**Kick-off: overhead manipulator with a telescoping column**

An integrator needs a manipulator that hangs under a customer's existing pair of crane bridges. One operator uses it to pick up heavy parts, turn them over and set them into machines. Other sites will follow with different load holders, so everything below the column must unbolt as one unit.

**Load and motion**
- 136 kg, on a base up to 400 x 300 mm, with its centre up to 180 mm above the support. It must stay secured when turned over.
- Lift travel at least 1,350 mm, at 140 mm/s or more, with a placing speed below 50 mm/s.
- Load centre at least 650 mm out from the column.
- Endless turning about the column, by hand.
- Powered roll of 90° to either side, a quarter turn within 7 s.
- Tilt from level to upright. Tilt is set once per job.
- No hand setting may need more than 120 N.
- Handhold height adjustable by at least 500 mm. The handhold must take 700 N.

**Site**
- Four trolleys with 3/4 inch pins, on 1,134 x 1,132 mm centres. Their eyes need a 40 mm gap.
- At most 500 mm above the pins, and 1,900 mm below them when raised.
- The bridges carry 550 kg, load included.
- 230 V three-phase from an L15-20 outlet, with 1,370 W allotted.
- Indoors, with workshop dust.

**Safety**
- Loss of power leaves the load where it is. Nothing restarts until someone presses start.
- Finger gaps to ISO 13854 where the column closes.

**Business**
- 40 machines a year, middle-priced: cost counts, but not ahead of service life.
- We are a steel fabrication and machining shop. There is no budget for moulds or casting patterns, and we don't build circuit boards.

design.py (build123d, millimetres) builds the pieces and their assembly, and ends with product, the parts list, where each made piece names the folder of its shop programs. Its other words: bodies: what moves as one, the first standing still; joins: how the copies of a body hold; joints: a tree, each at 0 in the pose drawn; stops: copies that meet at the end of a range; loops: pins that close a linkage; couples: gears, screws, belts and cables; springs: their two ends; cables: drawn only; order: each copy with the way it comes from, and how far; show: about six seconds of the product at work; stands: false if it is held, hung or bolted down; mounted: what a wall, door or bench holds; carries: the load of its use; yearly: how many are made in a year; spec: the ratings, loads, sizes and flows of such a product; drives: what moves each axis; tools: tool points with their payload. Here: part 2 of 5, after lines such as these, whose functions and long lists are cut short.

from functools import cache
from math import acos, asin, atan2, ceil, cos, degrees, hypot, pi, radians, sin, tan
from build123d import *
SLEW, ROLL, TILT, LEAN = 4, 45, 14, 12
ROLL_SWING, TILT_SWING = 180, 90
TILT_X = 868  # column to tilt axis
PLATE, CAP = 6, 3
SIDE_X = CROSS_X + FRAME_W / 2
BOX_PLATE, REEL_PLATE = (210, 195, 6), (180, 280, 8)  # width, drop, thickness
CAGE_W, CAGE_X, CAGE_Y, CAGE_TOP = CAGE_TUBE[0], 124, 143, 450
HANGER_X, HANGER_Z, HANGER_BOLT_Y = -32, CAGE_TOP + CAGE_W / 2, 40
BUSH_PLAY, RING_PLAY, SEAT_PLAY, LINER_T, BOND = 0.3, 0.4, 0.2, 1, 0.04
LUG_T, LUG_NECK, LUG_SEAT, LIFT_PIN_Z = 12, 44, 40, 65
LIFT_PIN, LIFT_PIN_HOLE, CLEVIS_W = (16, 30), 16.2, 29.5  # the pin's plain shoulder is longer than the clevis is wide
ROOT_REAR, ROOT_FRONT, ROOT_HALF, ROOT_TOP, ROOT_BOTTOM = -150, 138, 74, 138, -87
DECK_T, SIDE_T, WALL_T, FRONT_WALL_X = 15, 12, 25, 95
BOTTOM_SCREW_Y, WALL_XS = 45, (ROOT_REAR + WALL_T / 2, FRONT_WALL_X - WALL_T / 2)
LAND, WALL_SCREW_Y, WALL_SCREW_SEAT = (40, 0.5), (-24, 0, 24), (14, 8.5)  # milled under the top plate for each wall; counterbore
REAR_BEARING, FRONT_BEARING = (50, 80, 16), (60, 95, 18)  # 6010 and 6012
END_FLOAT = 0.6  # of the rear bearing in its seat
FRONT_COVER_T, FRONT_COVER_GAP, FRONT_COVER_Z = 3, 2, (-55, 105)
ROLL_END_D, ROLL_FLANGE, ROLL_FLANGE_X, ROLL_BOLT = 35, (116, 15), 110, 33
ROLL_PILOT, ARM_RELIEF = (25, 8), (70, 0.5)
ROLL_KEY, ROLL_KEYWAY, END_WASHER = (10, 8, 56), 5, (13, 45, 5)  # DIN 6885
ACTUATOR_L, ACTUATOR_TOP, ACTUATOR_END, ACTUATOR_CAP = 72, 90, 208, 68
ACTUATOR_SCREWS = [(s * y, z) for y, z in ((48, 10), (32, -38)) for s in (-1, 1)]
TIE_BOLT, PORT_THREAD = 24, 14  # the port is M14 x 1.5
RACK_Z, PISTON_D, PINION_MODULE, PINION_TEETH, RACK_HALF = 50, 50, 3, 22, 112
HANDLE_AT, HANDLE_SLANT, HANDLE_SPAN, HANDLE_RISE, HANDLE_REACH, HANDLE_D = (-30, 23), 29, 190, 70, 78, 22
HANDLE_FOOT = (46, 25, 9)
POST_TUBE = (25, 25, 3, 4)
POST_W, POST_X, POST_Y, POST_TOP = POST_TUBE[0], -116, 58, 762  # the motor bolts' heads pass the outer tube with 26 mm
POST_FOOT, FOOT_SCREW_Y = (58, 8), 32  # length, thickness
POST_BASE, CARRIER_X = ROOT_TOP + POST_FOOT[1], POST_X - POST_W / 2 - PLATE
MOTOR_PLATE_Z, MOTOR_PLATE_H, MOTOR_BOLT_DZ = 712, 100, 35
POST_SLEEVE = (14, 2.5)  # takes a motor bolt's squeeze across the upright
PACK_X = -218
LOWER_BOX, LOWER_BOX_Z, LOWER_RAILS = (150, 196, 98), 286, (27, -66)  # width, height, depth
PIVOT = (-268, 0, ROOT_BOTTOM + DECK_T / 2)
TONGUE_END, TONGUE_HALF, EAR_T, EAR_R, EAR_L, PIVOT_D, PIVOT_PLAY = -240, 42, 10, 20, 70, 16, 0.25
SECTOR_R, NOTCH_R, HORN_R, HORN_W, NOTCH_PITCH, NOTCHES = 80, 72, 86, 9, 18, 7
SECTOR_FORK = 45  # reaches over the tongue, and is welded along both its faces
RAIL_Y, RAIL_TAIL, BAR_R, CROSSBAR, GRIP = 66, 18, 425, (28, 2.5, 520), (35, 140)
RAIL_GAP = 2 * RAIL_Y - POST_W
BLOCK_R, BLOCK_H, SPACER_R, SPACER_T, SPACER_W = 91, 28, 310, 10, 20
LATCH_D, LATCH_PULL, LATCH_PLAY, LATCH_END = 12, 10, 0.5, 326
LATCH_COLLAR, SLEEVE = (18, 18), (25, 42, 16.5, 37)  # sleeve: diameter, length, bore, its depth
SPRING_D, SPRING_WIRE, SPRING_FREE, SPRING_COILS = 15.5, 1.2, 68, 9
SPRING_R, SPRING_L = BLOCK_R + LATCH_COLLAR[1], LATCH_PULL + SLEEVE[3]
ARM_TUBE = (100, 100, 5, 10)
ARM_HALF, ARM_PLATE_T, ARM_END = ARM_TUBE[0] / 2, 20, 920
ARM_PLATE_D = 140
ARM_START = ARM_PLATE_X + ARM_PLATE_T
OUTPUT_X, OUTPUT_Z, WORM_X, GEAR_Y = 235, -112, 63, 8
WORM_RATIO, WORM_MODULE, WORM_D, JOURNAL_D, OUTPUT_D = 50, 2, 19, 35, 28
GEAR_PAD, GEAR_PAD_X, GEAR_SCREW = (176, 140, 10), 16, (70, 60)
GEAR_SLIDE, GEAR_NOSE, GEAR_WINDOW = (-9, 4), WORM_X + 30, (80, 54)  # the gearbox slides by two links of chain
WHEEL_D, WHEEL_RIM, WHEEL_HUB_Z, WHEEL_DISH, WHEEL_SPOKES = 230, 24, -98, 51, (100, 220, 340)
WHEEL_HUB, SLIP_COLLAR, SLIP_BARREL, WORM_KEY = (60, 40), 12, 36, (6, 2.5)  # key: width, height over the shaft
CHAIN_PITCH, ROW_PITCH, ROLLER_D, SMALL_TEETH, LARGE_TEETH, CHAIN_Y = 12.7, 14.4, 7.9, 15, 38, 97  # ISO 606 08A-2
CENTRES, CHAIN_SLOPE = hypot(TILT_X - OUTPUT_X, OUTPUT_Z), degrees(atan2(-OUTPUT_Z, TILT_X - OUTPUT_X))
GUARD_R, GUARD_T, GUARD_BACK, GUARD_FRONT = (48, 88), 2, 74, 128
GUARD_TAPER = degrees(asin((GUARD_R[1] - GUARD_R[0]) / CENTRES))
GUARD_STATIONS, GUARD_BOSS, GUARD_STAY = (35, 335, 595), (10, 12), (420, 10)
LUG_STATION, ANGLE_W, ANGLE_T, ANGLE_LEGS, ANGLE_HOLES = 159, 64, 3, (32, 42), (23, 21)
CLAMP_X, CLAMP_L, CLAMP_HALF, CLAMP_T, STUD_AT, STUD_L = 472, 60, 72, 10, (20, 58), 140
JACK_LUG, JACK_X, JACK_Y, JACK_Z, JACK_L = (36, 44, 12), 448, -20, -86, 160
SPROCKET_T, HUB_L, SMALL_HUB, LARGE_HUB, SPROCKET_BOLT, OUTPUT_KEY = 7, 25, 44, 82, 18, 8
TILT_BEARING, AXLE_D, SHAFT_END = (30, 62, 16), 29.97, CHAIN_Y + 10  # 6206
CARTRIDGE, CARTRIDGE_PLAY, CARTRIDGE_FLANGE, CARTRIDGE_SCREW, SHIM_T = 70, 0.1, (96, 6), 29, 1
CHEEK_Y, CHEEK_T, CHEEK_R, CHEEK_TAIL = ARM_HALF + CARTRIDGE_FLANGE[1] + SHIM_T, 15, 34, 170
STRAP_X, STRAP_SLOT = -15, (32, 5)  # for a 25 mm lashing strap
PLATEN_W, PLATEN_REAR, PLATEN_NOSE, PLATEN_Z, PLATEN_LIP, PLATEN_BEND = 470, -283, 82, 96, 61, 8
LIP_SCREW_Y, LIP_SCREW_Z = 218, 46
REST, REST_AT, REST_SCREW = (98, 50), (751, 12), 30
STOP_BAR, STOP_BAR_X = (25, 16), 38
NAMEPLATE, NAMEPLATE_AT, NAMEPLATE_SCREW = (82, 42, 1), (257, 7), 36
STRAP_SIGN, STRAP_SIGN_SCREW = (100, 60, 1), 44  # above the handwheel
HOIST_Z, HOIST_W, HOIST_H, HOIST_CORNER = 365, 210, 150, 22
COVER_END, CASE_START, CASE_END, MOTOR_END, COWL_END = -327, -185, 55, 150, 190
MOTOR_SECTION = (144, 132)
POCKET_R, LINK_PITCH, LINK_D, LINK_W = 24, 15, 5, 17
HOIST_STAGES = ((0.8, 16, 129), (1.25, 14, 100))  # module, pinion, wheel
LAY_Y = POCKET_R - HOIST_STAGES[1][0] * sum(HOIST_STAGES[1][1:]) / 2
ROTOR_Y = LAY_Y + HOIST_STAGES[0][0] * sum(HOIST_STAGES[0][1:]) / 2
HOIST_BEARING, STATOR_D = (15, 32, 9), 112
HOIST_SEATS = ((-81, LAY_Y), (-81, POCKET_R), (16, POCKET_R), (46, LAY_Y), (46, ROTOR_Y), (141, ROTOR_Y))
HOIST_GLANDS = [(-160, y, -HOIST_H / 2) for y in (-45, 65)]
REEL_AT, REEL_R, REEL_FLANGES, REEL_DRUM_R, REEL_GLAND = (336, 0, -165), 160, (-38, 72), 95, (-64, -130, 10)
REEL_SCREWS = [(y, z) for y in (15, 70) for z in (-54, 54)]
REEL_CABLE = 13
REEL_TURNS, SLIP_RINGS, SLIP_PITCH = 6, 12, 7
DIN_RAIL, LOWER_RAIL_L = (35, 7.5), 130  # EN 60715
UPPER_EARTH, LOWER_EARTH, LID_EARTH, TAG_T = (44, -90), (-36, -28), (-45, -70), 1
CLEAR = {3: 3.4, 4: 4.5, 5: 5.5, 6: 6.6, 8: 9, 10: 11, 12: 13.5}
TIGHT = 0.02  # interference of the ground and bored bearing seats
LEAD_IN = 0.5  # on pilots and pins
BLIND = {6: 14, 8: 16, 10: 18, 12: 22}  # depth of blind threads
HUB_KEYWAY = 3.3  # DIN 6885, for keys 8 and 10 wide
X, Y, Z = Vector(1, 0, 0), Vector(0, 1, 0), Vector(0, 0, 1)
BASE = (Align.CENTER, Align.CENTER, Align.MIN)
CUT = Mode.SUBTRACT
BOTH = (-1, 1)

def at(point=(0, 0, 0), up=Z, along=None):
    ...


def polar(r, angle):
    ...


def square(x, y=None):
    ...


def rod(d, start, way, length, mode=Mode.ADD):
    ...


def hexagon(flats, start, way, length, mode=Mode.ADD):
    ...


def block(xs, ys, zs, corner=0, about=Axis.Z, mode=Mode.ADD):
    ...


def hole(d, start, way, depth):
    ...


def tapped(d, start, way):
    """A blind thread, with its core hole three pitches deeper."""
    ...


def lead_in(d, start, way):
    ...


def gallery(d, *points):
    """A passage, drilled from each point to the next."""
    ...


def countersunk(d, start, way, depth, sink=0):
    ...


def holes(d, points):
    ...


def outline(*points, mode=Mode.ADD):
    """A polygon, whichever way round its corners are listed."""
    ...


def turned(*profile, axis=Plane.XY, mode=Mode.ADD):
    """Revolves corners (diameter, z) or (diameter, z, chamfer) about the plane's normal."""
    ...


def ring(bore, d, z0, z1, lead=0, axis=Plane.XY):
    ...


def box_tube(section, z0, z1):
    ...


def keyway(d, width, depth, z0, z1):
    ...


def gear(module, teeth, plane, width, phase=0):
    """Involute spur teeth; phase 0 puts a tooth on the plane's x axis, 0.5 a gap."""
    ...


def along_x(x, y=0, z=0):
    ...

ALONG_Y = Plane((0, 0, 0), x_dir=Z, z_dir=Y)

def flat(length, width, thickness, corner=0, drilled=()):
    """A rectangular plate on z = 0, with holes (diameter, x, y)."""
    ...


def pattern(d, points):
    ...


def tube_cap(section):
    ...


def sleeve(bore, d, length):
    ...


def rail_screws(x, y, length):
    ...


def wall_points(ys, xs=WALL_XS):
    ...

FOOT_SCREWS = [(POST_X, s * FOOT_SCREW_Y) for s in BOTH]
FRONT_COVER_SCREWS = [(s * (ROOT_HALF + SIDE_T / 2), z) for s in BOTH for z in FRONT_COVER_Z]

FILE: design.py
@cache
def make_front_cover():
    """Closes the root round the arm's plate, against fingers."""
    with BuildPart() as cover:
        with BuildSketch():
            with Locations((0, (ROOT_TOP + ROOT_BOTTOM) / 2)):
                RectangleRounded(2 * (ROOT_HALF + SIDE_T), ROOT_TOP - ROOT_BOTTOM - 4, 3)
            holes(ARM_PLATE_D + 2 * FRONT_COVER_GAP, [(0, 0)])
            holes(CLEAR[6], FRONT_COVER_SCREWS)
        extrude(amount=FRONT_COVER_T)
    return cover.part


FOOT_X = ROOT_REAR + POST_FOOT[0] / 2


def make_upright_foot():
    """The uprights are welded to it, and it is screwed down on the finished top plate."""
    screws = [(x - FOOT_X, y) for x, y in wall_points(WALL_SCREW_Y, WALL_XS[:1]) + FOOT_SCREWS]
    return flat(POST_FOOT[0], 2 * ROOT_HALF, POST_FOOT[1], 3, pattern(CLEAR[8], screws))


@cache
def make_upright():
    with BuildPart() as post:
        box_tube(POST_TUBE, 0, POST_TOP - POST_BASE)
        for s in BOTH:
            hole(POST_SLEEVE[0] + SEAT_PLAY, (POST_W / 2, 0, MOTOR_PLATE_Z + s * MOTOR_BOLT_DZ - POST_BASE), -X, POST_W)
    return post.part


def make_upright_sleeve():
    d, wall = POST_SLEEVE
    return sleeve(d - 2 * wall, d, POST_W)


def make_upright_cap():
    return tube_cap(POST_TUBE)


def make_motor_plate():
    return flat(2 * POST_Y + POST_W, MOTOR_PLATE_H, PLATE, 3, pattern(CLEAR[8], square(POST_Y, MOTOR_BOLT_DZ)))


def lower_box_screws():
    return [p for y in LOWER_RAILS for p in rail_screws(0, y, LOWER_RAIL_L)] + [LOWER_EARTH]


def make_carrier_plate():
    return flat(2 * POST_Y + POST_W, LOWER_BOX[1] - 16, PLATE, 3, pattern(5, lower_box_screws()))


ACTUATOR_X = ROOT_REAR - ACTUATOR_L / 2
ROLL_TAIL = ROOT_REAR - ACTUATOR_L + 1


@cache
def make_roll_shaft():
    rear, front, (flange, thick), spigot = REAR_BEARING[0], FRONT_BEARING[0], ROLL_FLANGE, ROLL_PILOT[0] - 0.05
    shoulder, seat, face = ROOT_REAR + REAR_BEARING[2], FRONT_WALL_X - FRONT_BEARING[2] - 2, ROLL_FLANGE_X + thick
    with BuildPart() as shaft:
        turned((0, ROLL_TAIL), (ROLL_END_D, ROLL_TAIL, 1), (ROLL_END_D, ROOT_REAR + 0.5), (rear + TIGHT, ROOT_REAR + 0.5, 1), (rear + TIGHT, shoulder),
               (front - 2, shoulder, 0.5), (front - 2, seat - 1), (front + TIGHT, seat), (front + TIGHT, FRONT_WALL_X), (front + 8, FRONT_WALL_X, 0.5),
               (front + 8, ROLL_FLANGE_X), (flange, ROLL_FLANGE_X, 1), (flange, face, 1), (spigot, face), (spigot, face + ROLL_PILOT[1], 1), (0, face + ROLL_PILOT[1]))
        for x, y in square(ROLL_BOLT):
            hole(CLEAR[12], (x, y, ROLL_FLANGE_X), Z, thick)
        tapped(12, Z * ROLL_TAIL, Z)
        with BuildSketch(Plane((ROLL_END_D / 2, 0, ACTUATOR_X), x_dir=Z, z_dir=X)):
            SlotOverall(ROLL_KEY[2], ROLL_KEY[0])
        extrude(amount=-ROLL_KEYWAY, mode=CUT)
    return shaft.part


def make_end_washer():
    return sleeve(*END_WASHER)


@cache
def make_loop_handle():
    x, bend, corner = HANDLE_SPAN / 2, 24, 36
    with BuildPart() as handle:
        with BuildLine() as path:
            for s in BOTH:
                Line((s * x, 0, 0), (s * x, 0, HANDLE_RISE - bend))
                TangentArc((s * x, 0, HANDLE_RISE - bend), (s * x, bend, HANDLE_RISE), tangent=Z)
                Line((s * x, bend, HANDLE_RISE), (s * x, HANDLE_REACH - corner, HANDLE_RISE))
                TangentArc((s * x, HANDLE_REACH - corner, HANDLE_RISE), (s * (x - corner), HANDLE_REACH, HANDLE_RISE), tangent=Y)
            Line((corner - x, HANDLE_REACH, HANDLE_RISE), (x - corner, HANDLE_REACH, HANDLE_RISE))
        with BuildSketch(Plane((x, 0, 0))):
            Circle(HANDLE_D / 2)
        sweep(path=path.wire())
        with BuildSketch() as feet:
            with GridLocations(HANDLE_SPAN, 0, 2, 1):
                SlotOverall(*HANDLE_FOOT[:2])
        extrude(feet.sketch, HANDLE_FOOT[2], taper=5)
        for s in BOTH:
            hole(8, (s * x, 0, 0), Z, BLIND[8])
    return handle.part


# ================================================================ rack-and-pinion roll actuator (bought), about the roll axis
PINION_R = PINION_MODULE * PINION_TEETH / 2
RACK_RATE = radians(PINION_R)
PORT_Y, BARREL_L = ACTUATOR_END - 12, ACTUATOR_END - 60 - 24
RACK_STOP = ACTUATOR_END - 24 - RACK_HALF - ROLL_SWING / 2 * RACK_RATE


@cache
def make_actuator_housing():
    half = ACTUATOR_L / 2
    with BuildPart() as housing:
        block((-half, half), (-60, 60), (-54, ACTUATOR_TOP), 12, Axis.X)
        hole(REAR_BEARING[1] + 2, (half, 0, 0), -X, END_FLOAT)
        hole(66, (half, 0, 0), -X, 2)
        hole(2 * PINION_R + 9, (-20, 0, 0), X, 40)
        hole(56.1, (-half, 0, 0), X, ACTUATOR_L)
        hole(PISTON_D, (0, -60, RACK_Z), Y, 120)
        for y, z in ACTUATOR_SCREWS:
            hole(CLEAR[8], (-half, y, z), X, ACTUATOR_L)
    return housing.part


@cache
def make_actuator_barrel():
    """From the housing outward, along z."""
    length = BARREL_L
    with BuildPart() as barrel:
        block((-30, 30), (-30, 30), (0, length), 8)
        for point in square(26):
            rod(13, point, Z, length)
        for x, y in square(TIE_BOLT):
            hole(6, (x, y, length), -Z, 16)
        hole(PISTON_D, (0, 0, 0), Z, length)
    return barrel.part


@cache
def make_actuator_cap():
    """The piston lands on its boss at the end of the roll; the slot lets the oil behind it again."""
    half = ACTUATOR_CAP / 2
    with BuildPart() as cap:
        block((-half, half), (-half, half), (0, 24), 3)
        rod(32, (0, 0, 0), -Z, RACK_STOP)
        block((-16, 16), (-2.5, 2.5), (-RACK_STOP, 3 - RACK_STOP), mode=CUT)
        for point in square(TIE_BOLT):
            hole(CLEAR[6], point, Z, 24)
        hole(8, Z * -RACK_STOP, Z, RACK_STOP + 16)
        hole(8, (0, 0, 12), X, half)
        hole(12, (8, 0, 12), X, half - 8)
        hole(PORT_THREAD, (half, 0, 12), -X, 12)
    return cap.part


def make_burst_valve():
    return sleeve(5, 12, 16)


@cache
def make_hose_elbow():
    with BuildPart() as elbow:
        hexagon(17, (0, 0, 0), X, 7)
        rod(PORT_THREAD, (0, 0, 0), -X, 10)
        block((7, 26), (-8, 8), (-9, 12), 3, Axis.Y)
        hexagon(17, (17, 0, 12), Z, 14)
        turned((0, 26), (12, 26), (12, 32), (18, 32, 1), (18, 72, 1), (0, 72), axis=Plane((17, 0, 0)))
        hole(6, (-10, 0, 0), X, 30)
        hole(6, (17, 0, -3), Z, 75)
        hole(14, (17, 0, 72), -Z, 36)
    return elbow.part


@cache
def make_actuator_pinion():
    half = ACTUATOR_L / 2
    with BuildPart() as pinion:
        rod(56, Z * (-half - 1), Z, ACTUATOR_L + 1)
        gear(PINION_MODULE, PINION_TEETH, Plane.XY.offset(-18).rotated((0, 0, 90 - ROLL)), 36)
        hole(ROLL_END_D + 0.03, Z * half, -Z, ACTUATOR_L + 1)
        keyway(ROLL_END_D, ROLL_KEY[0], HUB_KEYWAY, -half - 1, half)
    return pinion.part


@cache
def make_actuator_rack():
    pitch, line, shift = pi * PINION_MODULE, PINION_R - RACK_Z, -ROLL * RACK_RATE
    with BuildPart() as rack:
        ends = [(0, RACK_HALF), (PISTON_D - 0.1, RACK_HALF, 1), (PISTON_D - 0.1, 90), (40, 90)]
        turned(*[(d, y + shift, *c) for d, y, *c in ends], *[(d, shift - y, *c) for d, y, *c in ends[::-1]], axis=ALONG_Y)
        block((-25, 25), (shift - 90, shift + 90), (line - 2.6, -30), mode=CUT)
        with BuildSketch(Plane.YZ):
            with Locations(*[(k * pitch, line) for k in range(-10, 5)]):
                outline((-3.6, -3), (3.6, -3), (1.1, 3.8), (-1.1, 3.8))
        extrude(amount=25, both=True, mode=CUT)
    return rack.part


# ================================================================ power pack (bought), from the motor's axis at the roll axis' height
PACK_FOOT, TANK_NECK, TANK_D = CARRIER_X - PACK_X, 104, 114
MANIFOLD_SCREWS, VALVE_PORT = [(s * 20, 542) for s in BOTH], (-122, 8, 582)
OIL_D, OIL_Y, OIL_Z = 5, 11, 552  # the pressure and return galleries


def terminal_cover():
    """Domed, on a base with a seam between them, and with a screwed lug on each side."""
    with BuildPart() as cover:
        block((-112, -66), (-42, 42), (678, 806), 22, Axis.X)
        fillet(cover.faces().sort_by(Axis.X)[0].edges(), 18)
        block((-66, -65), (-40, 40), (680, 804), 20, Axis.X)
        block((-65, -54), (-42, 42), (678, 806), 22, Axis.X)
        for s in BOTH:
            block((-68, -50), (s * 40, s * 50), (750, 762), 3, Axis.X)
            rod(7, (-68, s * 46, 756), -X, 3)
        hole(130, Z * 678, Z, 128)
    return cover.part


@cache
def make_pump_motor():
    """With fan cowl, terminal cover and foot."""
    with BuildPart() as motor:
        turned((0, 648), (138, 648), (138, 800), (160, 800), (160, 790), (164, 790), (164, 848, 14), (0, 848))
        with Locations(Plane.XY.offset(794)):  # the end shield's ribs, between which the fan blows
            with PolarLocations(74.5, 24):
                Box(13, 6, 14)
        turned((0, 648), (130, 648), (130, 792), (0, 792), mode=CUT)
        hole(15.1, Z * 792, Z, 10)
        with Locations(Plane.XY.offset(848)):
            with PolarLocations(45, 12):
                Box(34, 8, 8, mode=CUT)
        with Locations(Rot(0, 0, 20)):
            add(terminal_cover())
        block((PACK_FOOT - 4, PACK_FOOT), (-POST_Y - 12, POST_Y + 12), (MOTOR_PLATE_Z - 48, MOTOR_PLATE_Z + 48), 6, Axis.X)
        for s in BOTH:
            block((56, PACK_FOOT), (s * 36, s * 40), (MOTOR_PLATE_Z - 48, MOTOR_PLATE_Z + 48))
        for y, z in square(POST_Y, MOTOR_BOLT_DZ):
            hole(CLEAR[8], (PACK_FOOT, y, MOTOR_PLATE_Z + z), -X, 4)
    return motor.part


@cache
def make_pump_stator():
    with BuildPart() as stator:
        turned((76, 685), (84, 685), (84, 662, 6), (118, 662, 6), (118, 685), (130, 685), (130, 755), (118, 755), (118, 778, 6), (84, 778, 6), (84, 755), (76, 755))
    return stator.part


@cache
def make_pump_rotor():
    """Rotor, shaft and the pump's driving gear."""
    with BuildPart() as rotor:
        turned((0, 500), (10, 500), (10, 575), (15, 575), (15, 680), (75, 680, 3), (75, 760, 3), (15, 760), (15, 800), (0, 800))
        gear(2, 11, Plane.XY.offset(508), 8)
    return rotor.part


@cache
def make_pump_idler():
    with BuildPart() as idler:
        rod(10, Z * 500, Z, 24)
        gear(2, 11, Plane.XY.offset(508), 8)
    return idler.part


@cache
def make_pump_body():
    """End bell, adapter, centre block and the gear pump that hangs in the tank."""
    with BuildPart() as body:
        turned((0, 560), (108, 560), (114, 596), (146, 596, 2), (146, 610, 2), (140, 610), (140, 648), (0, 648))
        block((-54, 54), (-52, 52), (530, 560), 14)
        block((-22, 42), (-24, 24), (494, 530), 12)
        rod(TANK_NECK, Z * 518, Z, 12)
        for y, z in MANIFOLD_SCREWS:
            hole(8, (-54, y, z), X, 22)
        for angle in (35, 125, 215, 305):
            hexagon(11, polar(65, angle) + Z * 596, -Z, 6)
        hexagon(22, (6, -52, 545), -Y, 12)  # relief valve
        for x in (-34, 34):
            rod(12, (x, -52, 545), -Y, 4)
        rod(14, (10, 0, 494), -Z, 60)
        rod(44, (10, 0, 434), -Z, 22)  # suction strainer
        hole(8, (10, 14, 512), -Z, 18)
        turned((0, 500), (10.1, 500), (10.1, 574), (60, 574), (60, 602), (15.1, 602), (15.1, 616), (124, 616), (124, 648), (0, 648), mode=CUT)
        hole(10.1, (22, 0, 500), Z, 24)
        for x in (0, 22):
            hole(26, (x, 0, 507.9), Z, 8.2)
        gallery(OIL_D, (11, -OIL_Y, 512), (11, -OIL_Y, OIL_Z), (-54, -OIL_Y, OIL_Z))
        gallery(OIL_D, (-54, OIL_Y, OIL_Z), (-28, OIL_Y, OIL_Z), (-28, OIL_Y, 518))
        gallery(OIL_D, (10, 0, 420), (10, 0, 486), (10, 13, 498))
    return body.part


@cache
def make_oil_tank():
    with BuildPart() as tank:
        block((-72, 62), (-66, 66), (394, 466), 24)
        fillet(tank.edges().group_by(Axis.Z)[0] + tank.edges().group_by(Axis.Z)[-1], 10)
        turned((0, 466), (TANK_D, 466), (TANK_D, 530), (0, 530))
        rod(22, (20, 40, 492), Y, 36)  # filler with breather cap
        turned((0, 480), (24, 480, 2), (24, 512), (30, 512), (30, 526, 2), (0, 526), axis=Plane((20, 76, 0)))
        gallery(14, (20, 40, 492), (20, 76, 492), (20, 76, 518))
        hole(2, (20, 76, 526), -Z, 8)
        block((-69, 59), (-63, 63), (402, 458), 21, mode=CUT)
        hole(TANK_NECK, Z * 458, Z, 72)
    return tank.part


@cache
def make_tank_clamp():
    """A worm-drive band round the tank's neck."""
    r = TANK_D / 2
    with BuildPart() as clamp:
        ring(TANK_D, TANK_D + 1.4, 516, 528)
        with Locations(Rot(0, 0, -55)):
            block((r + 0.3, r + 10), (-9, 9), (516, 528), 3, Axis.Y)
            rod(8, (r + 5.5, -9, 522), -Y, 7)
    return clamp.part


@cache
def make_valve_block():
    """Counterbalance block with a flow control and a hose end on each side."""
    with BuildPart() as manifold:
        block((-156, -100), (-42, 42), (532, 582))
        block((-100, -54), (-30, 30), (534, 559))
        for s in BOTH:
            hexagon(22, (-156, s * 20, 566), -X, 5)
            hexagon(17, (-132, s * 42, 572), Y * s, 20)
            block((-112, -70), (s * 42, s * 68), (528, 556), 2, Axis.X)
            block((-116, -92), (s * 42, s * 68), (556, 580), 2, Axis.X)
            block((-86, -64), (s * 50, s * 72), (482, 530), 5)
            start, way = hose_end(s)
            hexagon(18, start - way * 74, way, 26)
            rod(13, start - way * 48, way, 12)
            rod(18, start - way * 38, way, 38)
            hole(14, start, -way, 30)
        for y, z in MANIFOLD_SCREWS:
            hole(CLEAR[8], (-156, y, z), X, 102)
        hole(20, VALVE_PORT, -Z, 22)
        for s in BOTH:
            start, way = hose_end(s)
            gallery(OIL_D, (-54, s * OIL_Y, OIL_Z), (-110, s * OIL_Y, OIL_Z), (-121, 8 + s * 4, 561))
            gallery(OIL_D, (-120, 8, 570), (-104, s * 56, 570), (-104, s * 56, 542), (-76, s * 60, 542), start - way * 77, start)
    return manifold.part


def hose_end(side):
    return Vector(-32, side * 96, 434), Vector(0.54, side * 0.42, -0.73).normalized()


@cache
def make_solenoid_valve():
    with BuildPart() as valve:
        block((-146, -100), (-36, 52), (582, 632), 3, Axis.Y)
        block((-140, -92), (-46, 40), (632, 676), 5, Axis.Y)
        rod(20, VALVE_PORT, -Z, 20)
        hexagon(20, (-122, -36, 606), -Y, 14)
        hexagon(18, (-112, -46, 660), -Y, 10)
        block((-142, -116), (-40, -10), (676, 712), 4, Axis.Y)
        hexagon(13, (-124, -40, 703), -Y, 7)  # the connector's gland
        hole(8, (-112, -56, 660), Y, 2)
    return valve.part


@cache
def make_pendant():
    """Along x, on its magnetic back, with a stop button, a start button and four hold-to-run buttons."""
    with BuildPart() as pendant:
        block((-22, 84), (-20, 20), (18, 48), 8, Axis.X)
        chamfer(pendant.faces().filter_by(Axis.X).edges(), 3)
        with BuildSketch(Plane.XY.offset(32)) as seam:
            with Locations((31, 0)):
                Rectangle(110, 44)
                Rectangle(104, 38, mode=CUT)
        extrude(seam.sketch, 1, mode=CUT)
        for x in range(52, 80, 8):  # grip ribs
            block((x, x + 3), (-21.5, 21.5), (24, 31), 1, Axis.X)
        for x, y in square(10, 8):
            rod(12, (x + 48, y, 48), Z, 3)
        hole(6, Z * 18, Z, 9)
    return pendant.part


@cache
def make_pendant_magnet():
    with BuildPart() as magnet:
        turned((0, 0), (25, 0), (25, 8, 1), (12, 8), (12, 18), (6, 18), (6, 25), (0, 25))
    return magnet.part


@cache
def make_stop_button():
    with BuildPart() as button:
        turned((0, 0), (12, 0), (12, 3), (18, 3), (18, 8, 2), (0, 8))
    return button.part


@cache
def make_start_button():
    # Flush, beside the stop button
    with BuildPart() as button:
        turned((0, 0), (11, 0), (11, 3, 1), (0, 3))
    return button.part


@cache
def make_pendant_boot():
    with BuildPart() as boot:
        turned((9, 0), (26, 0), (22, 44), (15, 46), (13, 62), (9, 62))
    return boot.part


# ================================================================ handlebar
@cache
def make_pivot_ear():
    with BuildPart() as ear:
        with BuildSketch():
            Circle(EAR_R)
            outline((0, -EAR_R), (EAR_L, -DECK_T / 2 - 5), (EAR_L, DECK_T / 2 + 5), (0, EAR_R))
            holes(PIVOT_D + PIVOT_PLAY, [(0, 0)])
        extrude(amount=EAR_T)
    return ear.part


@cache
def make_sector():
    first, last, back = 90 + LEAN, 90 + LEAN + NOTCH_PITCH * (NOTCHES - 1), TONGUE_END - PIVOT[0]
    notch = LATCH_D + 0.8
    with BuildPart() as sector:
        with BuildSketch():
            Circle(SECTOR_R)
            outline((0, 0), *[polar(3 * SECTOR_R, a) for a in (first, (first + last) / 2, last)], mode=Mode.INTERSECT)
            horns = [polar(HORN_R, a) + polar(notch / 2 + HORN_W, a + turn) for a, turn in ((first, -90), (last, 90))]
            outline((back, EAR_R), horns[0], polar(HORN_R, first), (0, 0), polar(HORN_R, last), horns[1], (back, -EAR_R))
            with Locations((back + SECTOR_FORK / 2, 0)):
                Rectangle(SECTOR_FORK, 2 * EAR_R)
                Rectangle(SECTOR_FORK, DECK_T + 0.6, mode=CUT)
            with PolarLocations(NOTCH_R + 15, NOTCHES, first, NOTCH_PITCH * NOTCHES):
                Rectangle(30, notch, mode=CUT)
            holes(PIVOT_D + PIVOT_PLAY, [(0, 0)])
        extrude(amount=EAR_T)
    return sector.part


RAIL_END = BAR_R - 5


@cache
def make_bar_rail():
    with BuildPart() as rail:
        box_tube(POST_TUBE, -RAIL_TAIL, RAIL_END)
        hole(CROSSBAR[0], (0, -POST_W / 2, BAR_R), Y, POST_W)
        hole(PIVOT_D, (0, -POST_W / 2, 0), Y, POST_W)
    return rail.part


def make_crossbar():
    d, wall, length = CROSSBAR
    return sleeve(d - 2 * wall, d, length)


def make_latch_block():
    return flat(RAIL_GAP, POST_W, BLOCK_H, 0, ((LATCH_COLLAR[0] + LATCH_PLAY, 0, 0),))


def make_bar_spacer():
    return flat(RAIL_GAP, SPACER_W, SPACER_T, 0, ((LATCH_D + 1, 0, 0),))


@cache
def make_latch_sleeve():
    d, length, bore, depth = SLEEVE
    with BuildPart() as piece:
        turned((bore, 0), (d, 0), (d, length, 1), (LATCH_D + LATCH_PLAY, length), (LATCH_D + LATCH_PLAY, depth), (bore, depth))
    return piece.part


@cache
def make_latch_rod():
    """It alone takes the bar's moment, so nothing weakens it at the block: 800 N on the grips bend it with 395 MPa."""
    with BuildPart() as latch:
        turned((0, NOTCH_R), (LATCH_D, NOTCH_R, LEAD_IN), (LATCH_D, LATCH_END, LEAD_IN), (0, LATCH_END))
        tapped(6, Z * LATCH_END, -Z)
    return latch.part


def make_latch_collar():
    """Pressed on the rod."""
    return sleeve(LATCH_D - TIGHT, *LATCH_COLLAR)


def make_latch_spring():
    return sleeve(SPRING_D - 2 * SPRING_WIRE, SPRING_D, SPRING_L)


@cache
def make_latch_knob():
    with BuildPart() as knob:
        turned((0, -12), (6, -12), (6, 0), (16, 0), (16, 10), (30, 18), (30, 30, 5), (0, 30))
    return knob.part


@cache
def make_pivot_pin():
    half = RAIL_Y + POST_W / 2
    with BuildPart() as pin:
        turned((0, -half), (PIVOT_D, -half, LEAD_IN), (PIVOT_D, half, LEAD_IN), (0, half))
        for s in BOTH:
            tapped(8, Z * s * half, -Z * s)
    return pin.part


@cache
def make_grip():
    d, length = GRIP
    with BuildPart() as grip:
        rod(d, (0, 0, 0), Z, length)
        fillet(grip.edges().sort_by(Axis.Z)[-1], 9)
        hole(CROSSBAR[0] - 1, (0, 0, 0), Z, length - 5)
    return grip.part


# ================================================================ arm
GUARD = at((OUTPUT_X, 0, OUTPUT_Z), -Y, (cos(radians(CHAIN_SLOPE)), 0, sin(radians(CHAIN_SLOPE))))  # z runs outward from the arm's middle
ANGLE = GUARD * Rot(0, 0, GUARD_TAPER) * Pos(LUG_STATION, GUARD_R[0], ARM_HALF)
ANGLE_SCREWS = [ANGLE * Pos(s * ANGLE_HOLES[0], ANGLE_HOLES[1]) for s in BOTH]
STAY = GUARD * Pos(*GUARD_STAY, ARM_HALF)
BADGE = at((NAMEPLATE_AT[0], -ARM_HALF, NAMEPLATE_AT[1]), -Y, X)
BADGE_SCREWS = [BADGE * Pos(s * NAMEPLATE_SCREW, 0) for s in BOTH]
NOTICE = at((OUTPUT_X + WORM_X, ARM_HALF, 0), Y, -X)
NOTICE_SCREWS = [NOTICE * Pos(s * STRAP_SIGN_SCREW, 0) for s in BOTH]


@cache
def make_arm_tube():
    """Along x, in the arm's own coordinates."""
    w, h, wall, corner = ARM_TUBE
    with BuildPart() as tube:
        with BuildSketch(along_x(ARM_START)):
            RectangleRounded(w, h, corner)
            RectangleRounded(w - 2 * wall, h - 2 * wall, corner - wall, mode=CUT)
        extrude(amount=ARM_END - ARM_START)
        hole(CARTRIDGE, (TILT_X, -ARM_HALF, 0), Y, w)
        for x, z in square(CARTRIDGE_SCREW):
            hole(5, (TILT_X + x, -ARM_HALF, z), Y, wall)
        for s in BOTH:
            hole(5, (REST_AT[0] + s * REST_SCREW, REST_AT[1], ARM_HALF), -Z, wall)
        for d, places in ((5, [*ANGLE_SCREWS, STAY]), (3, BADGE_SCREWS)):
            for place in places:
                hole(d, place.position, Y, wall)
        for place in NOTICE_SCREWS:
            hole(3, place.position, -Y, wall)
    return tube.part


@cache
def make_arm_plate():
    """Round, so that it turns in the front cover's hole, and wide enough for a 5 mm fillet along the tube's four sides.
    Its middle is relieved, so that the flange seats round its screws although the weld dishes the plate."""
    with BuildPart() as plate:
        with BuildSketch():
            Circle(ARM_PLATE_D / 2)
            holes(ROLL_PILOT[0], [(0, 0)])
            holes(12, square(ROLL_BOLT))
        extrude(amount=ARM_PLATE_T)
        hole(ARM_RELIEF[0], (0, 0, 0), Z, ARM_RELIEF[1])
        lead_in(ROLL_PILOT[0], Z * ARM_RELIEF[1], Z)
    return plate.part


def make_arm_cap():
    return tube_cap(ARM_TUBE)


@cache
def make_gearbox_pad():
    """The belly of the worm wheel's housing lies in its window."""
    length, width, thick = GEAR_PAD
    with BuildPart() as pad:
        with BuildSketch():
            RectangleRounded(length, width, 5)
            with Locations((sum(GEAR_SLIDE) / 2 - GEAR_PAD_X, 0)):
                RectangleRounded(*GEAR_WINDOW, 3, mode=CUT)
            holes(8, square(*GEAR_SCREW))
        extrude(amount=thick)
    return pad.part


def make_stop_bar():
    return flat(2 * (CHEEK_Y + CHEEK_T), *STOP_BAR)


@cache
def make_rest_pad():
    high = PLATEN_Z - ARM_HALF
    with BuildPart() as pad:
        Box(*REST, high, align=BASE)
        for s in BOTH:
            countersunk(5, (s * REST_SCREW, 0, high), -Z, high, 1)
    return pad.part


def make_nameplate():
    return flat(*NAMEPLATE, 3, pattern(CLEAR[3], [(s * NAMEPLATE_SCREW, 0) for s in BOTH]))


def make_strap_sign():
    """Calls for the straps before the handwheel is turned."""
    return flat(*STRAP_SIGN, 3, pattern(CLEAR[3], [(s * STRAP_SIGN_SCREW, 0) for s in BOTH]))


CARTRIDGE_END = -ARM_TUBE[0] - CARTRIDGE_FLANGE[1]


@cache
def make_cartridge():
    """One sleeve through both walls of the arm, with both seats ground in one holding."""
    d, (flange, thick), (_, outer, width) = CARTRIDGE - CARTRIDGE_PLAY, CARTRIDGE_FLANGE, TILT_BEARING
    seat, bore, end = outer - TIGHT, outer - 7, CARTRIDGE_END
    with BuildPart() as cartridge:
        turned((seat, end, 0.5), (d, end, 0.8), (d, 0), (flange, 0), (flange, thick, 0.5), (seat, thick, 0.5),
               (seat, thick - width), (bore, thick - width), (bore, end + width), (seat, end + width))
        for x, y in square(CARTRIDGE_SCREW):
            countersunk(5, (x, y, thick), -Z, thick)
    return cartridge.part


@cache
def make_tilt_shaft():
    """An axle: it centres the large sprocket, but carries no torque. The thread is for a puller."""
    far = -CHEEK_Y - CHEEK_T
    with BuildPart() as shaft:
        turned((0, far), (AXLE_D, far, 0.8), (AXLE_D, SHAFT_END, 0.8), (0, SHAFT_END))
        tapped(12, Z * SHAFT_END, -Z)
    return shaft.part

@cache
def make_cheek():
    d = TILT_BEARING[0]
    with BuildPart() as cheek:
        with BuildSketch() as blank:
            outline((ARM_HALF, PLATEN_Z), (-CHEEK_TAIL, PLATEN_Z), (-CHEEK_TAIL, PLATEN_Z - 14), (-20, -CHEEK_R), (22, -CHEEK_R), (ARM_HALF, 10))
            fillet(blank.vertices().filter_by(lambda v: v.Y < 20), 20)
            with Locations((STRAP_X, PLATEN_Z)):
                RectangleRounded(STRAP_SLOT[0], 2 * STRAP_SLOT[1], 2, mode=CUT)
            holes(d, [(0, 0)])
            holes(10, square(SPROCKET_BOLT))  # the large sprocket is screwed to the near cheek
        extrude(amount=CHEEK_T)
        hole(6, (0, -CHEEK_R, CHEEK_T / 2), Y, CHEEK_R)
    return cheek.part


def bent_angle(flat_leg, upright_leg, thick, radius, width):
    """An L along y: its outer corner on the y axis, one leg toward -x and one toward +z."""
    with BuildSketch(Plane.XZ) as section:
        outline((0, 0), (0, upright_leg), (-thick, upright_leg), (-thick, thick), (-flat_leg, thick), (-flat_leg, 0))
        fillet(section.vertices().sort_by_distance((0, 0))[0], radius + thick)
        fillet(section.vertices().sort_by_distance((-thick, thick))[0], radius)
    extrude(section.sketch, width / 2, both=True)


@cache
def make_platen():
    """A load that is to be rolled or tilted is lashed to it: one strap through the cheeks' slots, one behind their tails."""
    with BuildPart() as platen:
        bent_angle(PLATEN_NOSE - PLATEN_REAR, PLATEN_LIP, PLATE, PLATEN_BEND, PLATEN_W)
        fillet(platen.edges().filter_by(Axis.X).group_by(Axis.Z)[-1], 10)
        fillet(platen.edges().filter_by(Axis.Z).group_by(Axis.X)[0], 3)
        for s in BOTH:
            hole(6, (0, s * LIP_SCREW_Y, LIP_SCREW_Z), -X, PLATE)
    return platen.part


# ================================================================ tilt drive
def pitch_r(teeth):
    return CHAIN_PITCH / 2 / sin(pi / teeth)


def tapered(small, large):
    """Two circles, the chain's centres apart, and the tangents between them."""
    turn = 90 + degrees(asin((large - small) / CENTRES))
    with BuildSketch() as shape:
        with BuildLine():
            tail = CenterArc((0, 0), small, turn, 360 - 2 * turn)
            nose = CenterArc((CENTRES, 0), large, -turn, 2 * turn)
            Line(tail @ 1, nose @ 0)
            Line(nose @ 1, tail @ 0)
        make_face()
    return shape.sketch


def guard_bosses():
    inset = GUARD_T + GUARD_BOSS[0] / 2
    side = [polar(s, GUARD_TAPER) + polar(GUARD_R[0] - inset, 90 + GUARD_TAPER) for s in GUARD_STATIONS]
    return [(p.X, s * p.Y) for p in side for s in BOTH] + [(CENTRES + GUARD_R[1] - inset, 0)]


@cache
def make_guard_back():
    with BuildPart() as back:
        with BuildSketch():
            add(tapered(*[r - GUARD_T for r in GUARD_R]))
            with Locations(polar(sum(GEAR_SLIDE) / 2, -CHAIN_SLOPE)):
                SlotCenterToCenter(GEAR_SLIDE[1] - GEAR_SLIDE[0], SMALL_HUB + 6, rotation=-CHAIN_SLOPE, mode=CUT)
            holes(LARGE_HUB + 6, [(CENTRES, 0)])
            holes(CLEAR[5], [GUARD_STAY])
        extrude(amount=GUARD_T)
    return back.part


@cache
def make_guard_rim():
    with BuildPart() as rim:
        with BuildSketch():
            add(tapered(*GUARD_R))
            add(tapered(*[r - GUARD_T for r in GUARD_R]), mode=CUT)
        extrude(amount=GUARD_FRONT - GUARD_BACK)
    return rim.part


@cache
def make_guard_cover():
    with BuildPart() as cover:
        with BuildSketch():
            add(tapered(*GUARD_R))
            holes(CLEAR[4], guard_bosses())
            holes(3, [(0, 0), (CENTRES, 0)])
        extrude(amount=GUARD_T)
    return cover.part


def make_guard_boss():
    return sleeve(4, *GUARD_BOSS)


@cache
def make_guard_angle():
    with BuildPart() as angle:
        bent_angle(*ANGLE_LEGS, ANGLE_T, ANGLE_T, ANGLE_W)
        fillet(angle.edges().filter_by(Axis.Z).group_by(Axis.X)[0], 5)
        for s in BOTH:
            hole(CLEAR[5], (-ANGLE_HOLES[1], s * ANGLE_HOLES[0], 0), Z, ANGLE_T)
    return angle.part


def make_guard_stay():
    return sleeve(CLEAR[5], 16, GUARD_BACK - ARM_HALF)


def make_upper_clamp():
    return flat(CLAMP_L, 2 * CLAMP_HALF, CLAMP_T, 3, pattern(CLEAR[8], square(*STUD_AT)))


def make_lower_clamp():
    return flat(CLAMP_L, 2 * CLAMP_HALF, CLAMP_T, 3, pattern(8, square(*STUD_AT)))


def make_jack_lug():
    """Its screw pushes the gearbox back to tighten the chain, and takes the chain's pull."""
    return flat(*JACK_LUG, 0, ((12, 0, JACK_Z + ARM_HALF + CLAMP_T + JACK_LUG[1] / 2),))


@cache
def make_thread_cap():
    with BuildPart() as cap:
        turned((7.6, 0), (10.5, 0), (10.5, 12, 2), (0, 12), (0, 10), (7.6, 10))
    return cap.part


def sprocket(teeth, bore, hub, phase=0):
    """With two rows of teeth, about the chain's middle."""
    r, length = pitch_r(teeth), HUB_L + (ROW_PITCH + SPROCKET_T) / 2
    rod(hub, Z * -HUB_L, Z, length)
    for s in BOTH:
        with BuildSketch(Plane.XY.offset((s * ROW_PITCH - SPROCKET_T) / 2)) as rim:
            Circle(r + 3)
            with PolarLocations(r, teeth, phase * 360 / teeth):
                Circle(ROLLER_D / 2 + 0.1, mode=CUT)
                outline((-1.5, -3.7), (5, -6.2), (5, 6.2), (-1.5, 3.7), mode=CUT)
        extrude(rim.sketch, SPROCKET_T)
    hole(bore + 0.02, Z * -HUB_L, Z, length)


@cache
def make_small_sprocket():
    with BuildPart() as wheel:
        sprocket(SMALL_TEETH, OUTPUT_D, SMALL_HUB, 0.5)
        keyway(OUTPUT_D, OUTPUT_KEY, HUB_KEYWAY, -HUB_L, HUB_L)
    return wheel.part


SPROCKET_SCREWS = [Vector(p).rotate(Axis.Z, -TILT - CHAIN_SLOPE) for p in square(SPROCKET_BOLT)]


@cache
def make_large_sprocket():
    with BuildPart() as wheel:
        sprocket(LARGE_TEETH, TILT_BEARING[0], LARGE_HUB)
        for point in SPROCKET_SCREWS:
            hole(CLEAR[10], point - Z * HUB_L, Z, 2 * HUB_L)
    return wheel.part


@cache
def make_roller_chain():
    nose = [Vector(CENTRES, 0) + polar(pitch_r(LARGE_TEETH), k * 360 / LARGE_TEETH) for k in range(-10, 11)]
    tail = [polar(pitch_r(SMALL_TEETH), (k + 0.5) * 360 / SMALL_TEETH) for k in range(3, 12)]
    corners, rollers = nose + tail, []
    for a, b in zip(corners, corners[1:] + corners[:1]):
        steps = round((b - a).length / CHAIN_PITCH)
        rollers += [a + (b - a) * k / steps for k in range(steps)]
    pitch_line, inner, outer = Wire.make_polygon(corners), ROW_PITCH / 2 - 4, ROW_PITCH / 2 + 4
    with BuildPart() as chain:
        with BuildSketch(mode=Mode.PRIVATE) as band:
            add(Face(pitch_line.offset_2d(3.6, Kind.INTERSECTION), [pitch_line.offset_2d(-3.6, Kind.INTERSECTION)]))
            with Locations(*rollers):
                Circle(5.6)
        for z, thick in ((-outer - 3, 3), (-inner, 2 * inner), (outer, 3)):
            extrude(Pos(0, 0, z) * band.sketch, thick)
        with Locations(*rollers):
            Cylinder(ROLLER_D / 2, 2 * outer)
    return chain.part


GEAR_FOOT = -OUTPUT_Z - ARM_HALF - GEAR_PAD[2]


@cache
def make_gearbox_case():
    """About the worm wheel's middle; the output shaft lies along y, and its near bearing reaches out to the sprocket."""
    near = HUB_L + 2 - CHAIN_Y - GEAR_Y
    with BuildPart() as case:
        block((GEAR_PAD_X - GEAR_PAD[0] / 2, GEAR_PAD_X + GEAR_PAD[0] / 2), (-GEAR_PAD[1] / 2, GEAR_PAD[1] / 2), (GEAR_FOOT - 10, GEAR_FOOT), 8)
        block((-62, GEAR_NOSE), (-42, 42), (-68, GEAR_FOOT - 2), 20, Axis.Y)
        rod(120, Y * -24, Y, 48)
        turned((0, -94), (42, -94, 2), (42, -82), (62, -82, 2), (62, -66), (0, -66), axis=Plane((WORM_X, 0, 0)))
        turned((0, near), (66, near, 3), (70, -50), (102, -50, 3), (102, 50, 3), (70, 50), (66, 58, 3), (0, 58), axis=ALONG_Y)
        for s in BOTH:
            for angle in range(0, 360, 60):
                hexagon(10, (polar(42, angle).X, s * 50, polar(42, angle).Y), Y * s, 4)
        hole(109, Y * -18, Y, 36)
        hole(34, (WORM_X, 0, -34), Z, 68)
        hole(JOURNAL_D + 0.1, Y * near, Y, 51 - near)
        hole(WORM_D + 0.1, (WORM_X, 0, -94), Z, 140)
        with BuildSketch(Plane((GEAR_PAD_X - sum(GEAR_SLIDE) / 2, 0, GEAR_FOOT))):
            with Locations(*square(*GEAR_SCREW)):
                SlotCenterToCenter(GEAR_SLIDE[1] - GEAR_SLIDE[0], CLEAR[8])
        extrude(amount=-10, mode=CUT)
    return case.part


@cache
def make_worm_wheel():
    """With its output shaft and key, along z from the arm's middle."""
    shoulder = CHAIN_Y - HUB_L
    with BuildPart() as wheel:
        turned((0, -GEAR_Y - 50), (JOURNAL_D, -GEAR_Y - 50), (JOURNAL_D, shoulder), (OUTPUT_D, shoulder), (OUTPUT_D, SHAFT_END, LEAD_IN), (0, SHAFT_END))
        rod(56, Z * (-GEAR_Y - 17.8), Z, 35.6)
        gear(WORM_MODULE, WORM_RATIO, Plane.XY.offset(-GEAR_Y - 12), 24)
        block((0, OUTPUT_D / 2 + 3), (-OUTPUT_KEY / 2, OUTPUT_KEY / 2), (shoulder + 1, SHAFT_END - 1))
        hole(12, Z * SHAFT_END, -Z, 24)
    return wheel.part


@cache
def make_worm():
    lead, crest, end, (key, proud) = WORM_MODULE * pi, 22.4, WHEEL_HUB_Z - WHEEL_HUB[1], WORM_KEY
    flights = [(d, lead * k + dz) for k in range(-5, 5) for d, dz in ((WORM_D, 0), (crest, 1.4), (crest, 3.2), (WORM_D, 4.6))]
    with BuildPart() as worm:
        turned((0, end), (WORM_D, end, 0.6), *flights, (WORM_D, 45), (0, 45))
        block((0, WORM_D / 2 + proud), (-key / 2, key / 2), (end + 4, WHEEL_HUB_Z))
    return worm.part


@cache
def make_handwheel():
    r = (WHEEL_D - WHEEL_RIM) / 2
    with BuildPart() as wheel:
        ring(SLIP_BARREL, WHEEL_HUB[0], -WHEEL_HUB[1], -SLIP_COLLAR, 2)
        with Locations(Z * -WHEEL_DISH):
            Torus(r, WHEEL_RIM / 2)
        for angle in WHEEL_SPOKES:
            ends = []
            for reach, z, wide, thick in ((23, -26, 16, 8), (r, -WHEEL_DISH, 10, 6)):
                with BuildSketch(Plane(polar(reach, angle) + Z * z, x_dir=polar(1, angle + 90), z_dir=polar(1, angle)), mode=Mode.PRIVATE) as section:
                    Ellipse(wide, thick)
                ends.append(section.sketch.face())
            loft(ends)
    return wheel.part


SLIP_HUB_D, SLIP_KEYWAY = WHEEL_HUB[0] - 4, WORM_KEY[1] + 0.3


@cache
def make_slip_hub():
    """Keyed to the worm; it holds the wheel between two friction linings, by a disc spring and a ring nut."""
    d, length, barrel = SLIP_HUB_D, WHEEL_HUB[1], SLIP_BARREL - 0.1
    with BuildPart() as hub:
        turned((0, 0), (d, 0, 1.5), (d, -SLIP_COLLAR), (barrel, -SLIP_COLLAR), (barrel, -length), (d - 2, -length), (d - 2, -length - 4), (0, -length - 4))
        hexagon(41, Z * (-length - 4), -Z, 6)
        hole(WORM_D + 0.02, (0, 0, 0), -Z, length + 10)
        keyway(WORM_D, WORM_KEY[0], SLIP_KEYWAY, -length - 10, 0)
        hole(6, Z * -SLIP_COLLAR / 2, X, d / 2)
    return hub.part


# ================================================================ chain hoist (bought), from the chain's line at the gears' height
def hoist_shell(x0, x1, inset=0, mode=Mode.ADD):
    y, z = HOIST_W / 2 - inset, HOIST_H / 2 - inset
    block((x0, x1), (-y, y), (-z, z), HOIST_CORNER - inset, Axis.X, mode)


def motor_shell(x0, x1, inset=0, mode=Mode.ADD):
    y, z = [size / 2 - inset for size in MOTOR_SECTION]
    block((x0, x1), (ROTOR_Y - y, ROTOR_Y + y), (-z, z), HOIST_CORNER - inset, Axis.X, mode)


def hoist_seats(x0, x1):
    for x, y in HOIST_SEATS:
        if x0 <= x < x1:
            hole(HOIST_BEARING[1], (x, y, 0), X, HOIST_BEARING[2])


LEAD_WAY = [Vector(p) for p in ((-90, 80, 50), (-44, 80, 50), (34, 48, 38), (58, 42, 30))]  # for the motor's leads
HANGER_EARS = [HANGER_X + s * (CAGE_W / 2 + 5.2) for s in BOTH]


@cache
def make_hoist_case():
    top, eye = HOIST_H / 2, HANGER_Z - HOIST_Z
    with BuildPart() as case:
        hoist_shell(CASE_START, CASE_END)
        hoist_shell(CASE_START, -86, 6, CUT)
        hoist_shell(-72, -34, 4, CUT)
        hoist_shell(26, 46, 4, CUT)
        block((-16, 16), (-14, 2 * POCKET_R + 14), (-top, 38), mode=CUT)
        for x in HANGER_EARS:
            block((x - 5, x + 5), (-HANGER_BOLT_Y - 20, HANGER_BOLT_Y + 20), (top - 3, eye + 18), 16, Axis.X)
            for s in BOTH:
                hole(CLEAR[12], (x - 5, s * HANGER_BOLT_Y, eye), X, 10)
        hole(18, (-86, LAY_Y, 0), X, 132)
        hole(22, (-34, POCKET_R, 0), X, 18)
        hoist_seats(CASE_START, CASE_END)
        for point in HOIST_GLANDS:
            hole(20, point, Z, 6)
        gallery(12, *LEAD_WAY)
    return case.part


@cache
def make_hoist_cover():
    side, under = HOIST_W / 2, -HOIST_H / 2
    with BuildPart() as cover:
        hoist_shell(COVER_END, CASE_START)
        fillet(cover.faces().sort_by(Axis.X)[0].edges(), 6)
        hoist_shell(COVER_END + 5, CASE_START, 5, CUT)
        hoist_shell(CASE_START - 14, CASE_START, -2)
        hoist_shell(CASE_START - 14, CASE_START, 5, CUT)
        for s in BOTH:
            block((COVER_END, CASE_START - 14), (s * (side - 3), s * side), (14, 26), mode=CUT)
            rod(9, (CASE_START - 14, s * (side - 1), 20), -X, 6)
        for k in range(14):
            block((COVER_END + 12 + 6 * k, CASE_START - 28), (-78 + 10 * k, -74 + 10 * k), (under - 1.5, under))
    return cover.part


@cache
def make_chain_guide():
    with BuildPart() as guide:
        block((-42, -8), (-HOIST_W / 2 - 14, -HOIST_W / 2), (-52, 56), 5, Axis.Y)
        for z in (-36, 40):
            hexagon(10, (-25, -HOIST_W / 2 - 14, z), -Y, 4)
    return guide.part


@cache
def make_hoist_motor():
    with BuildPart() as housing:
        motor_shell(CASE_END, MOTOR_END)
        with BuildSketch(along_x(CASE_END + 8, ROTOR_Y)):
            with GridLocations(MOTOR_SECTION[0], 10, 2, 10):
                Rectangle(22, 6)
            with GridLocations(10, MOTOR_SECTION[1], 10, 2):
                Rectangle(6, 12)
        extrude(amount=MOTOR_END - CASE_END, mode=CUT)
        hole(STATOR_D, (CASE_END, ROTOR_Y, 0), X, 86)
        hoist_seats(CASE_END, MOTOR_END)
    return housing.part


@cache
def make_hoist_cowl():
    with BuildPart() as cowl:
        motor_shell(MOTOR_END, COWL_END)
        fillet(cowl.faces().sort_by(Axis.X)[-1].edges(), 6)
        motor_shell(MOTOR_END, COWL_END - 4, 3, CUT)
        with BuildSketch(along_x(COWL_END, ROTOR_Y)):
            with GridLocations(12, 0, 9, 1):
                Rectangle(6, 90)
        extrude(amount=-4, mode=CUT)
    return cowl.part


@cache
def make_hoist_stator():
    with BuildPart() as stator:
        turned((62, 72), (68, 72), (68, 58, 5), (102, 58, 5), (102, 72), (STATOR_D, 72), (STATOR_D, 124), (102, 124), (102, 138, 5), (68, 138, 5), (68, 124), (62, 124), axis=along_x(0))
    return stator.part


@cache
def make_hoist_rotor():
    module, pinion, _ = HOIST_STAGES[0]
    with BuildPart() as rotor:
        turned((0, 42), (14.95, 42), (14.95, 68), (61, 68, 2), (61, 128, 2), (14.95, 128), (14.95, 156), (36, 156), (36, 182), (0, 182), axis=along_x(0))
        gear(module, pinion, along_x(27), 15)
        with Locations(along_x(169)):
            with PolarLocations(35, 8):
                Box(40, 2.5, 24)
    return rotor.part


@cache
def make_hoist_layshaft():
    """First wheel between the slip clutch's plates, second pinion, and the brake disc on the load side."""
    with BuildPart() as shaft:
        rod(14.95, X * -98, X, 153)
        gear(HOIST_STAGES[0][0], HOIST_STAGES[0][2], along_x(29), 10, 0.5)
        turned((0, 27), (76, 27), (76, 42), (56, 42), (30, 45), (0, 45), axis=along_x(0))
        gear(*HOIST_STAGES[1][:2], along_x(-68), 28)
        rod(74, X * -96, X, 7)
    return shaft.part


@cache
def make_pocket_wheel():
    module, _, teeth = HOIST_STAGES[1]
    with BuildPart() as wheel:
        turned((0, -80), (14.95, -80), (14.95, -71), (21, -71), (21, -15), (60, -15), (60, -9.2), (39, -9.2), (39, -3), (27, -3), (27, 3), (39, 3), (39, 9.2),
               (60, 9.2), (60, 15), (14.95, 15), (14.95, 24), (0, 24), axis=along_x(0))
        gear(module, teeth, along_x(-66), 24, 0.5)
        with Locations(along_x(0)):
            with PolarLocations(32, 5, 36):
                Box(14, 14, 30, mode=CUT)
    return wheel.part


@cache
def make_hoist_brake():
    with BuildPart() as brake:
        turned((18, -96.3), (90, -96.3), (90, -136, 2), (18, -136), axis=along_x(0))
        for angle in (90, 210, 330):
            rod(6, (-96.3, polar(42, angle).X, polar(42, angle).Y), X, 10.3)
    return brake.part


@cache
def make_hoist_board():
    with BuildPart() as board:
        block((-310, -86), (88, 90), (-48, 40))
    return board.part


@cache
def make_hoist_controls():
    """Reversing and speed contactors, brake rectifier, limit switches and terminals, in a row on the board."""
    with BuildPart() as controls:
        block((-306, -96), (84, 88), (-44, 36))
        for k in range(3):
            block((-304 + 47 * k, -260 + 47 * k), (26, 84), (-26, 32), 3, Axis.X)
        block((-158, -130), (56, 84), (0, 32), 2, Axis.X)
        block((-124, -98), (60, 84), (0, 32), 2, Axis.X)
        block((-158, -98), (62, 84), (-40, -10))
    return controls.part


@cache
def chain_link():
    with BuildPart() as link:
        with BuildSketch():
            SlotOverall(LINK_PITCH + 2 * LINK_D, LINK_W)
            SlotOverall(LINK_PITCH - 0.4, LINK_W - 2 * LINK_D, mode=CUT)
        extrude(amount=LINK_D / 2, both=True)
        chamfer(link.faces().filter_by(Axis.Z).edges(), 1.3)
    return link.part


def links(joints):
    """Load chain through joints (y, z) in the plane x = 0; every other link stands upright."""
    points = [Vector(0, y, z) for y, z in joints]
    add([at((a + b) / 2, X if k % 2 else X.cross(b - a), b - a) * chain_link() for k, (a, b) in enumerate(zip(points, points[1:]))])


@cache
def make_load_chain():
    """The fall, with its swivel and clevis."""
    pin = LIFT_PIN_Z - HOIST_Z
    with BuildPart() as fall:
        links([(0, -LINK_PITCH * k) for k in range(17)])
        turned((0, pin + 28), (40, pin + 28), (40, pin + 52), (26, pin + 64), (0, pin + 64))
        block((-CLEVIS_W / 2, CLEVIS_W / 2), (-18, 18), (pin - 20, pin + 40), 12, Axis.X)
        block((-LUG_T / 2 - 0.7, LUG_T / 2 + 0.7), (-22, 22), (pin - 20, pin + 25), mode=CUT)
        hole(LIFT_PIN_HOLE, (-CLEVIS_W / 2, 0, pin), X, CLEVIS_W)
    return fall.part


@cache
def make_slack_chain():
    r = LINK_PITCH / 2 / sin(radians(18))
    wrap = [(POCKET_R + polar(r, a).X, polar(r, a).Y) for a in (144, 108, 72, 36, 0)]
    with BuildPart() as slack:
        links(wrap + [(POCKET_R + r, -LINK_PITCH * k) for k in range(1, 14)])
        block((-38, 22), (28, 112), (-247, -194), 20, Axis.X)  # the heap in the bucket
    return slack.part


@cache
def make_chain_bucket():
    with BuildPart() as bucket:
        block((-56, 32), (20, 120), (-250, -HOIST_H / 2), 16)
        block((-53, 29), (23, 117), (-247, -HOIST_H / 2), 13, mode=CUT)
    return bucket.part


# ================================================================ cable reel (bought), about its axis, which lies along y
REEL_BASE = SIDE_X + REEL_PLATE[2] - REEL_AT[0]


@cache
def make_reel_bracket():
    back = REEL_GLAND[1]
    with BuildPart() as bracket:
        with BuildSketch(Plane.XY.offset(-84)) as section:
            outline((REEL_BASE, 90), (REEL_BASE, back), (95, back), (95, -104), (REEL_BASE + 17, -104), (REEL_BASE + 17, 90))
            fillet(section.vertices().sort_by_distance((REEL_BASE, back))[0], 26)
            fillet(section.vertices().sort_by_distance((REEL_BASE + 17, -104))[0], 30)
        extrude(amount=168)
        with BuildSketch(Plane.XZ.offset(-back)):  # the ribs' pockets
            with Locations(*[(x, z) for x in (REEL_BASE + 12, REEL_BASE + 48, REEL_BASE + 81) for z in range(-64, 65, 32)]):
                Rectangle(28, 26)
        extrude(amount=-16, mode=CUT)
        block((-42, 92), (back - 6, back), (-60, 78), 10, Axis.Y)  # junction box, seam and cover
        block((-41, 91), (back - 7, back - 6), (-59, 77), 9, Axis.Y)
        block((-42, 92), (back - 12, back - 7), (-60, 78), 10, Axis.Y)
        for x, z in square(54, 56):
            rod(8, (x + 25, back - 12, z + 9), -Y, 2)
        with BuildSketch(Plane.XZ.offset(104)) as ears:
            Circle(122)
            outline((70, -70), (166, -4), (166, 16), (70, 80))
            outline((-92, 70), (-44, 206), (-4, 186), (10, 110))
        extrude(amount=-7)
        turned((25, -97), (216, -97), (216, -46), (208, -46), (208, -93), (25, -93), axis=ALONG_Y)  # spring case
        with Locations(ALONG_Y.offset(-58)):
            with PolarLocations(109, 16):
                Box(10, 5, 24)
        rod(25, (0, -104, 0), Y, 178)
        hole(12, (0, -118, 0), Y, 150)
        hole(8, (0, 24, 0), X, 13)
        hole(12, (REEL_GLAND[0], -118, 0), X, -REEL_GLAND[0])
        hole(20, REEL_GLAND, Y, 16)
        for y, z in REEL_SCREWS:
            hole(8, (REEL_BASE, y, z), X, 15)
    return bracket.part


@cache
def make_reel_spool():
    near, far = REEL_FLANGES
    drum = 2 * REEL_DRUM_R
    with BuildPart() as spool:
        turned((25.2, -90), (44, -90), (44, near), (2 * REEL_R, near, 1.5), (2 * REEL_R, near + 5, 1.5), (drum, near + 5), (drum, far), (2 * REEL_R, far, 1.5),
               (2 * REEL_R, far + 5, 1.5), (130, far + 5), (120, far + 24), (0, far + 24), (0, far + 4), (drum - 10, far + 1), (drum - 10, near + 6), (25.2, near + 6), axis=ALONG_Y)
        for y, r in ((near - 2, 122), (far - 5, 104)):
            with Locations(ALONG_Y.offset(y)):
                with PolarLocations(r, 24):
                    Box(20, 4, 4 if y < 0 else 10)
        hole(8, (REEL_DRUM_R, 20, 0), -X, 10)
    return spool.part


@cache
def make_wound_cable():
    with BuildPart() as coil:
        low, high = REEL_FLANGES[0] + 5, REEL_FLANGES[0] + 5 + REEL_TURNS * REEL_CABLE
        ring(2 * REEL_DRUM_R, 2 * REEL_DRUM_R + REEL_CABLE, low, high, axis=ALONG_Y)
        with Locations(*[ALONG_Y.offset(low + REEL_CABLE * (k + 0.5)) for k in range(REEL_TURNS)]):
            Torus(REEL_DRUM_R + REEL_CABLE / 2 + 0.2, REEL_CABLE / 2 - 0.2)
    return coil.part


@cache
def make_reel_spring():
    with BuildPart() as spring:
        with BuildSketch(ALONG_Y.offset(-93)):
            for k in range(26):
                centre, r = 3 * (k % 2), 104 - 3 * k
                with BuildLine():
                    arcs = [CenterArc((-centre, 0), radius, 180 * k, 180) for radius in (r, r - 1.2)]
                    for end in (0, 1):
                        Line(arcs[0] @ end, arcs[1] @ end)
                make_face()
        extrude(amount=40)
    return spring.part


@cache
def make_slip_rings():
    grooves = [(d, -20 + SLIP_PITCH * k + dy) for k in range(SLIP_RINGS) for d, dy in ((60, 0), (60, 5), (50, 5), (50, SLIP_PITCH))]
    with BuildPart() as rings:
        turned((25, -20), *grooves, (25, SLIP_RINGS * SLIP_PITCH - 20), axis=ALONG_Y)
    return rings.part
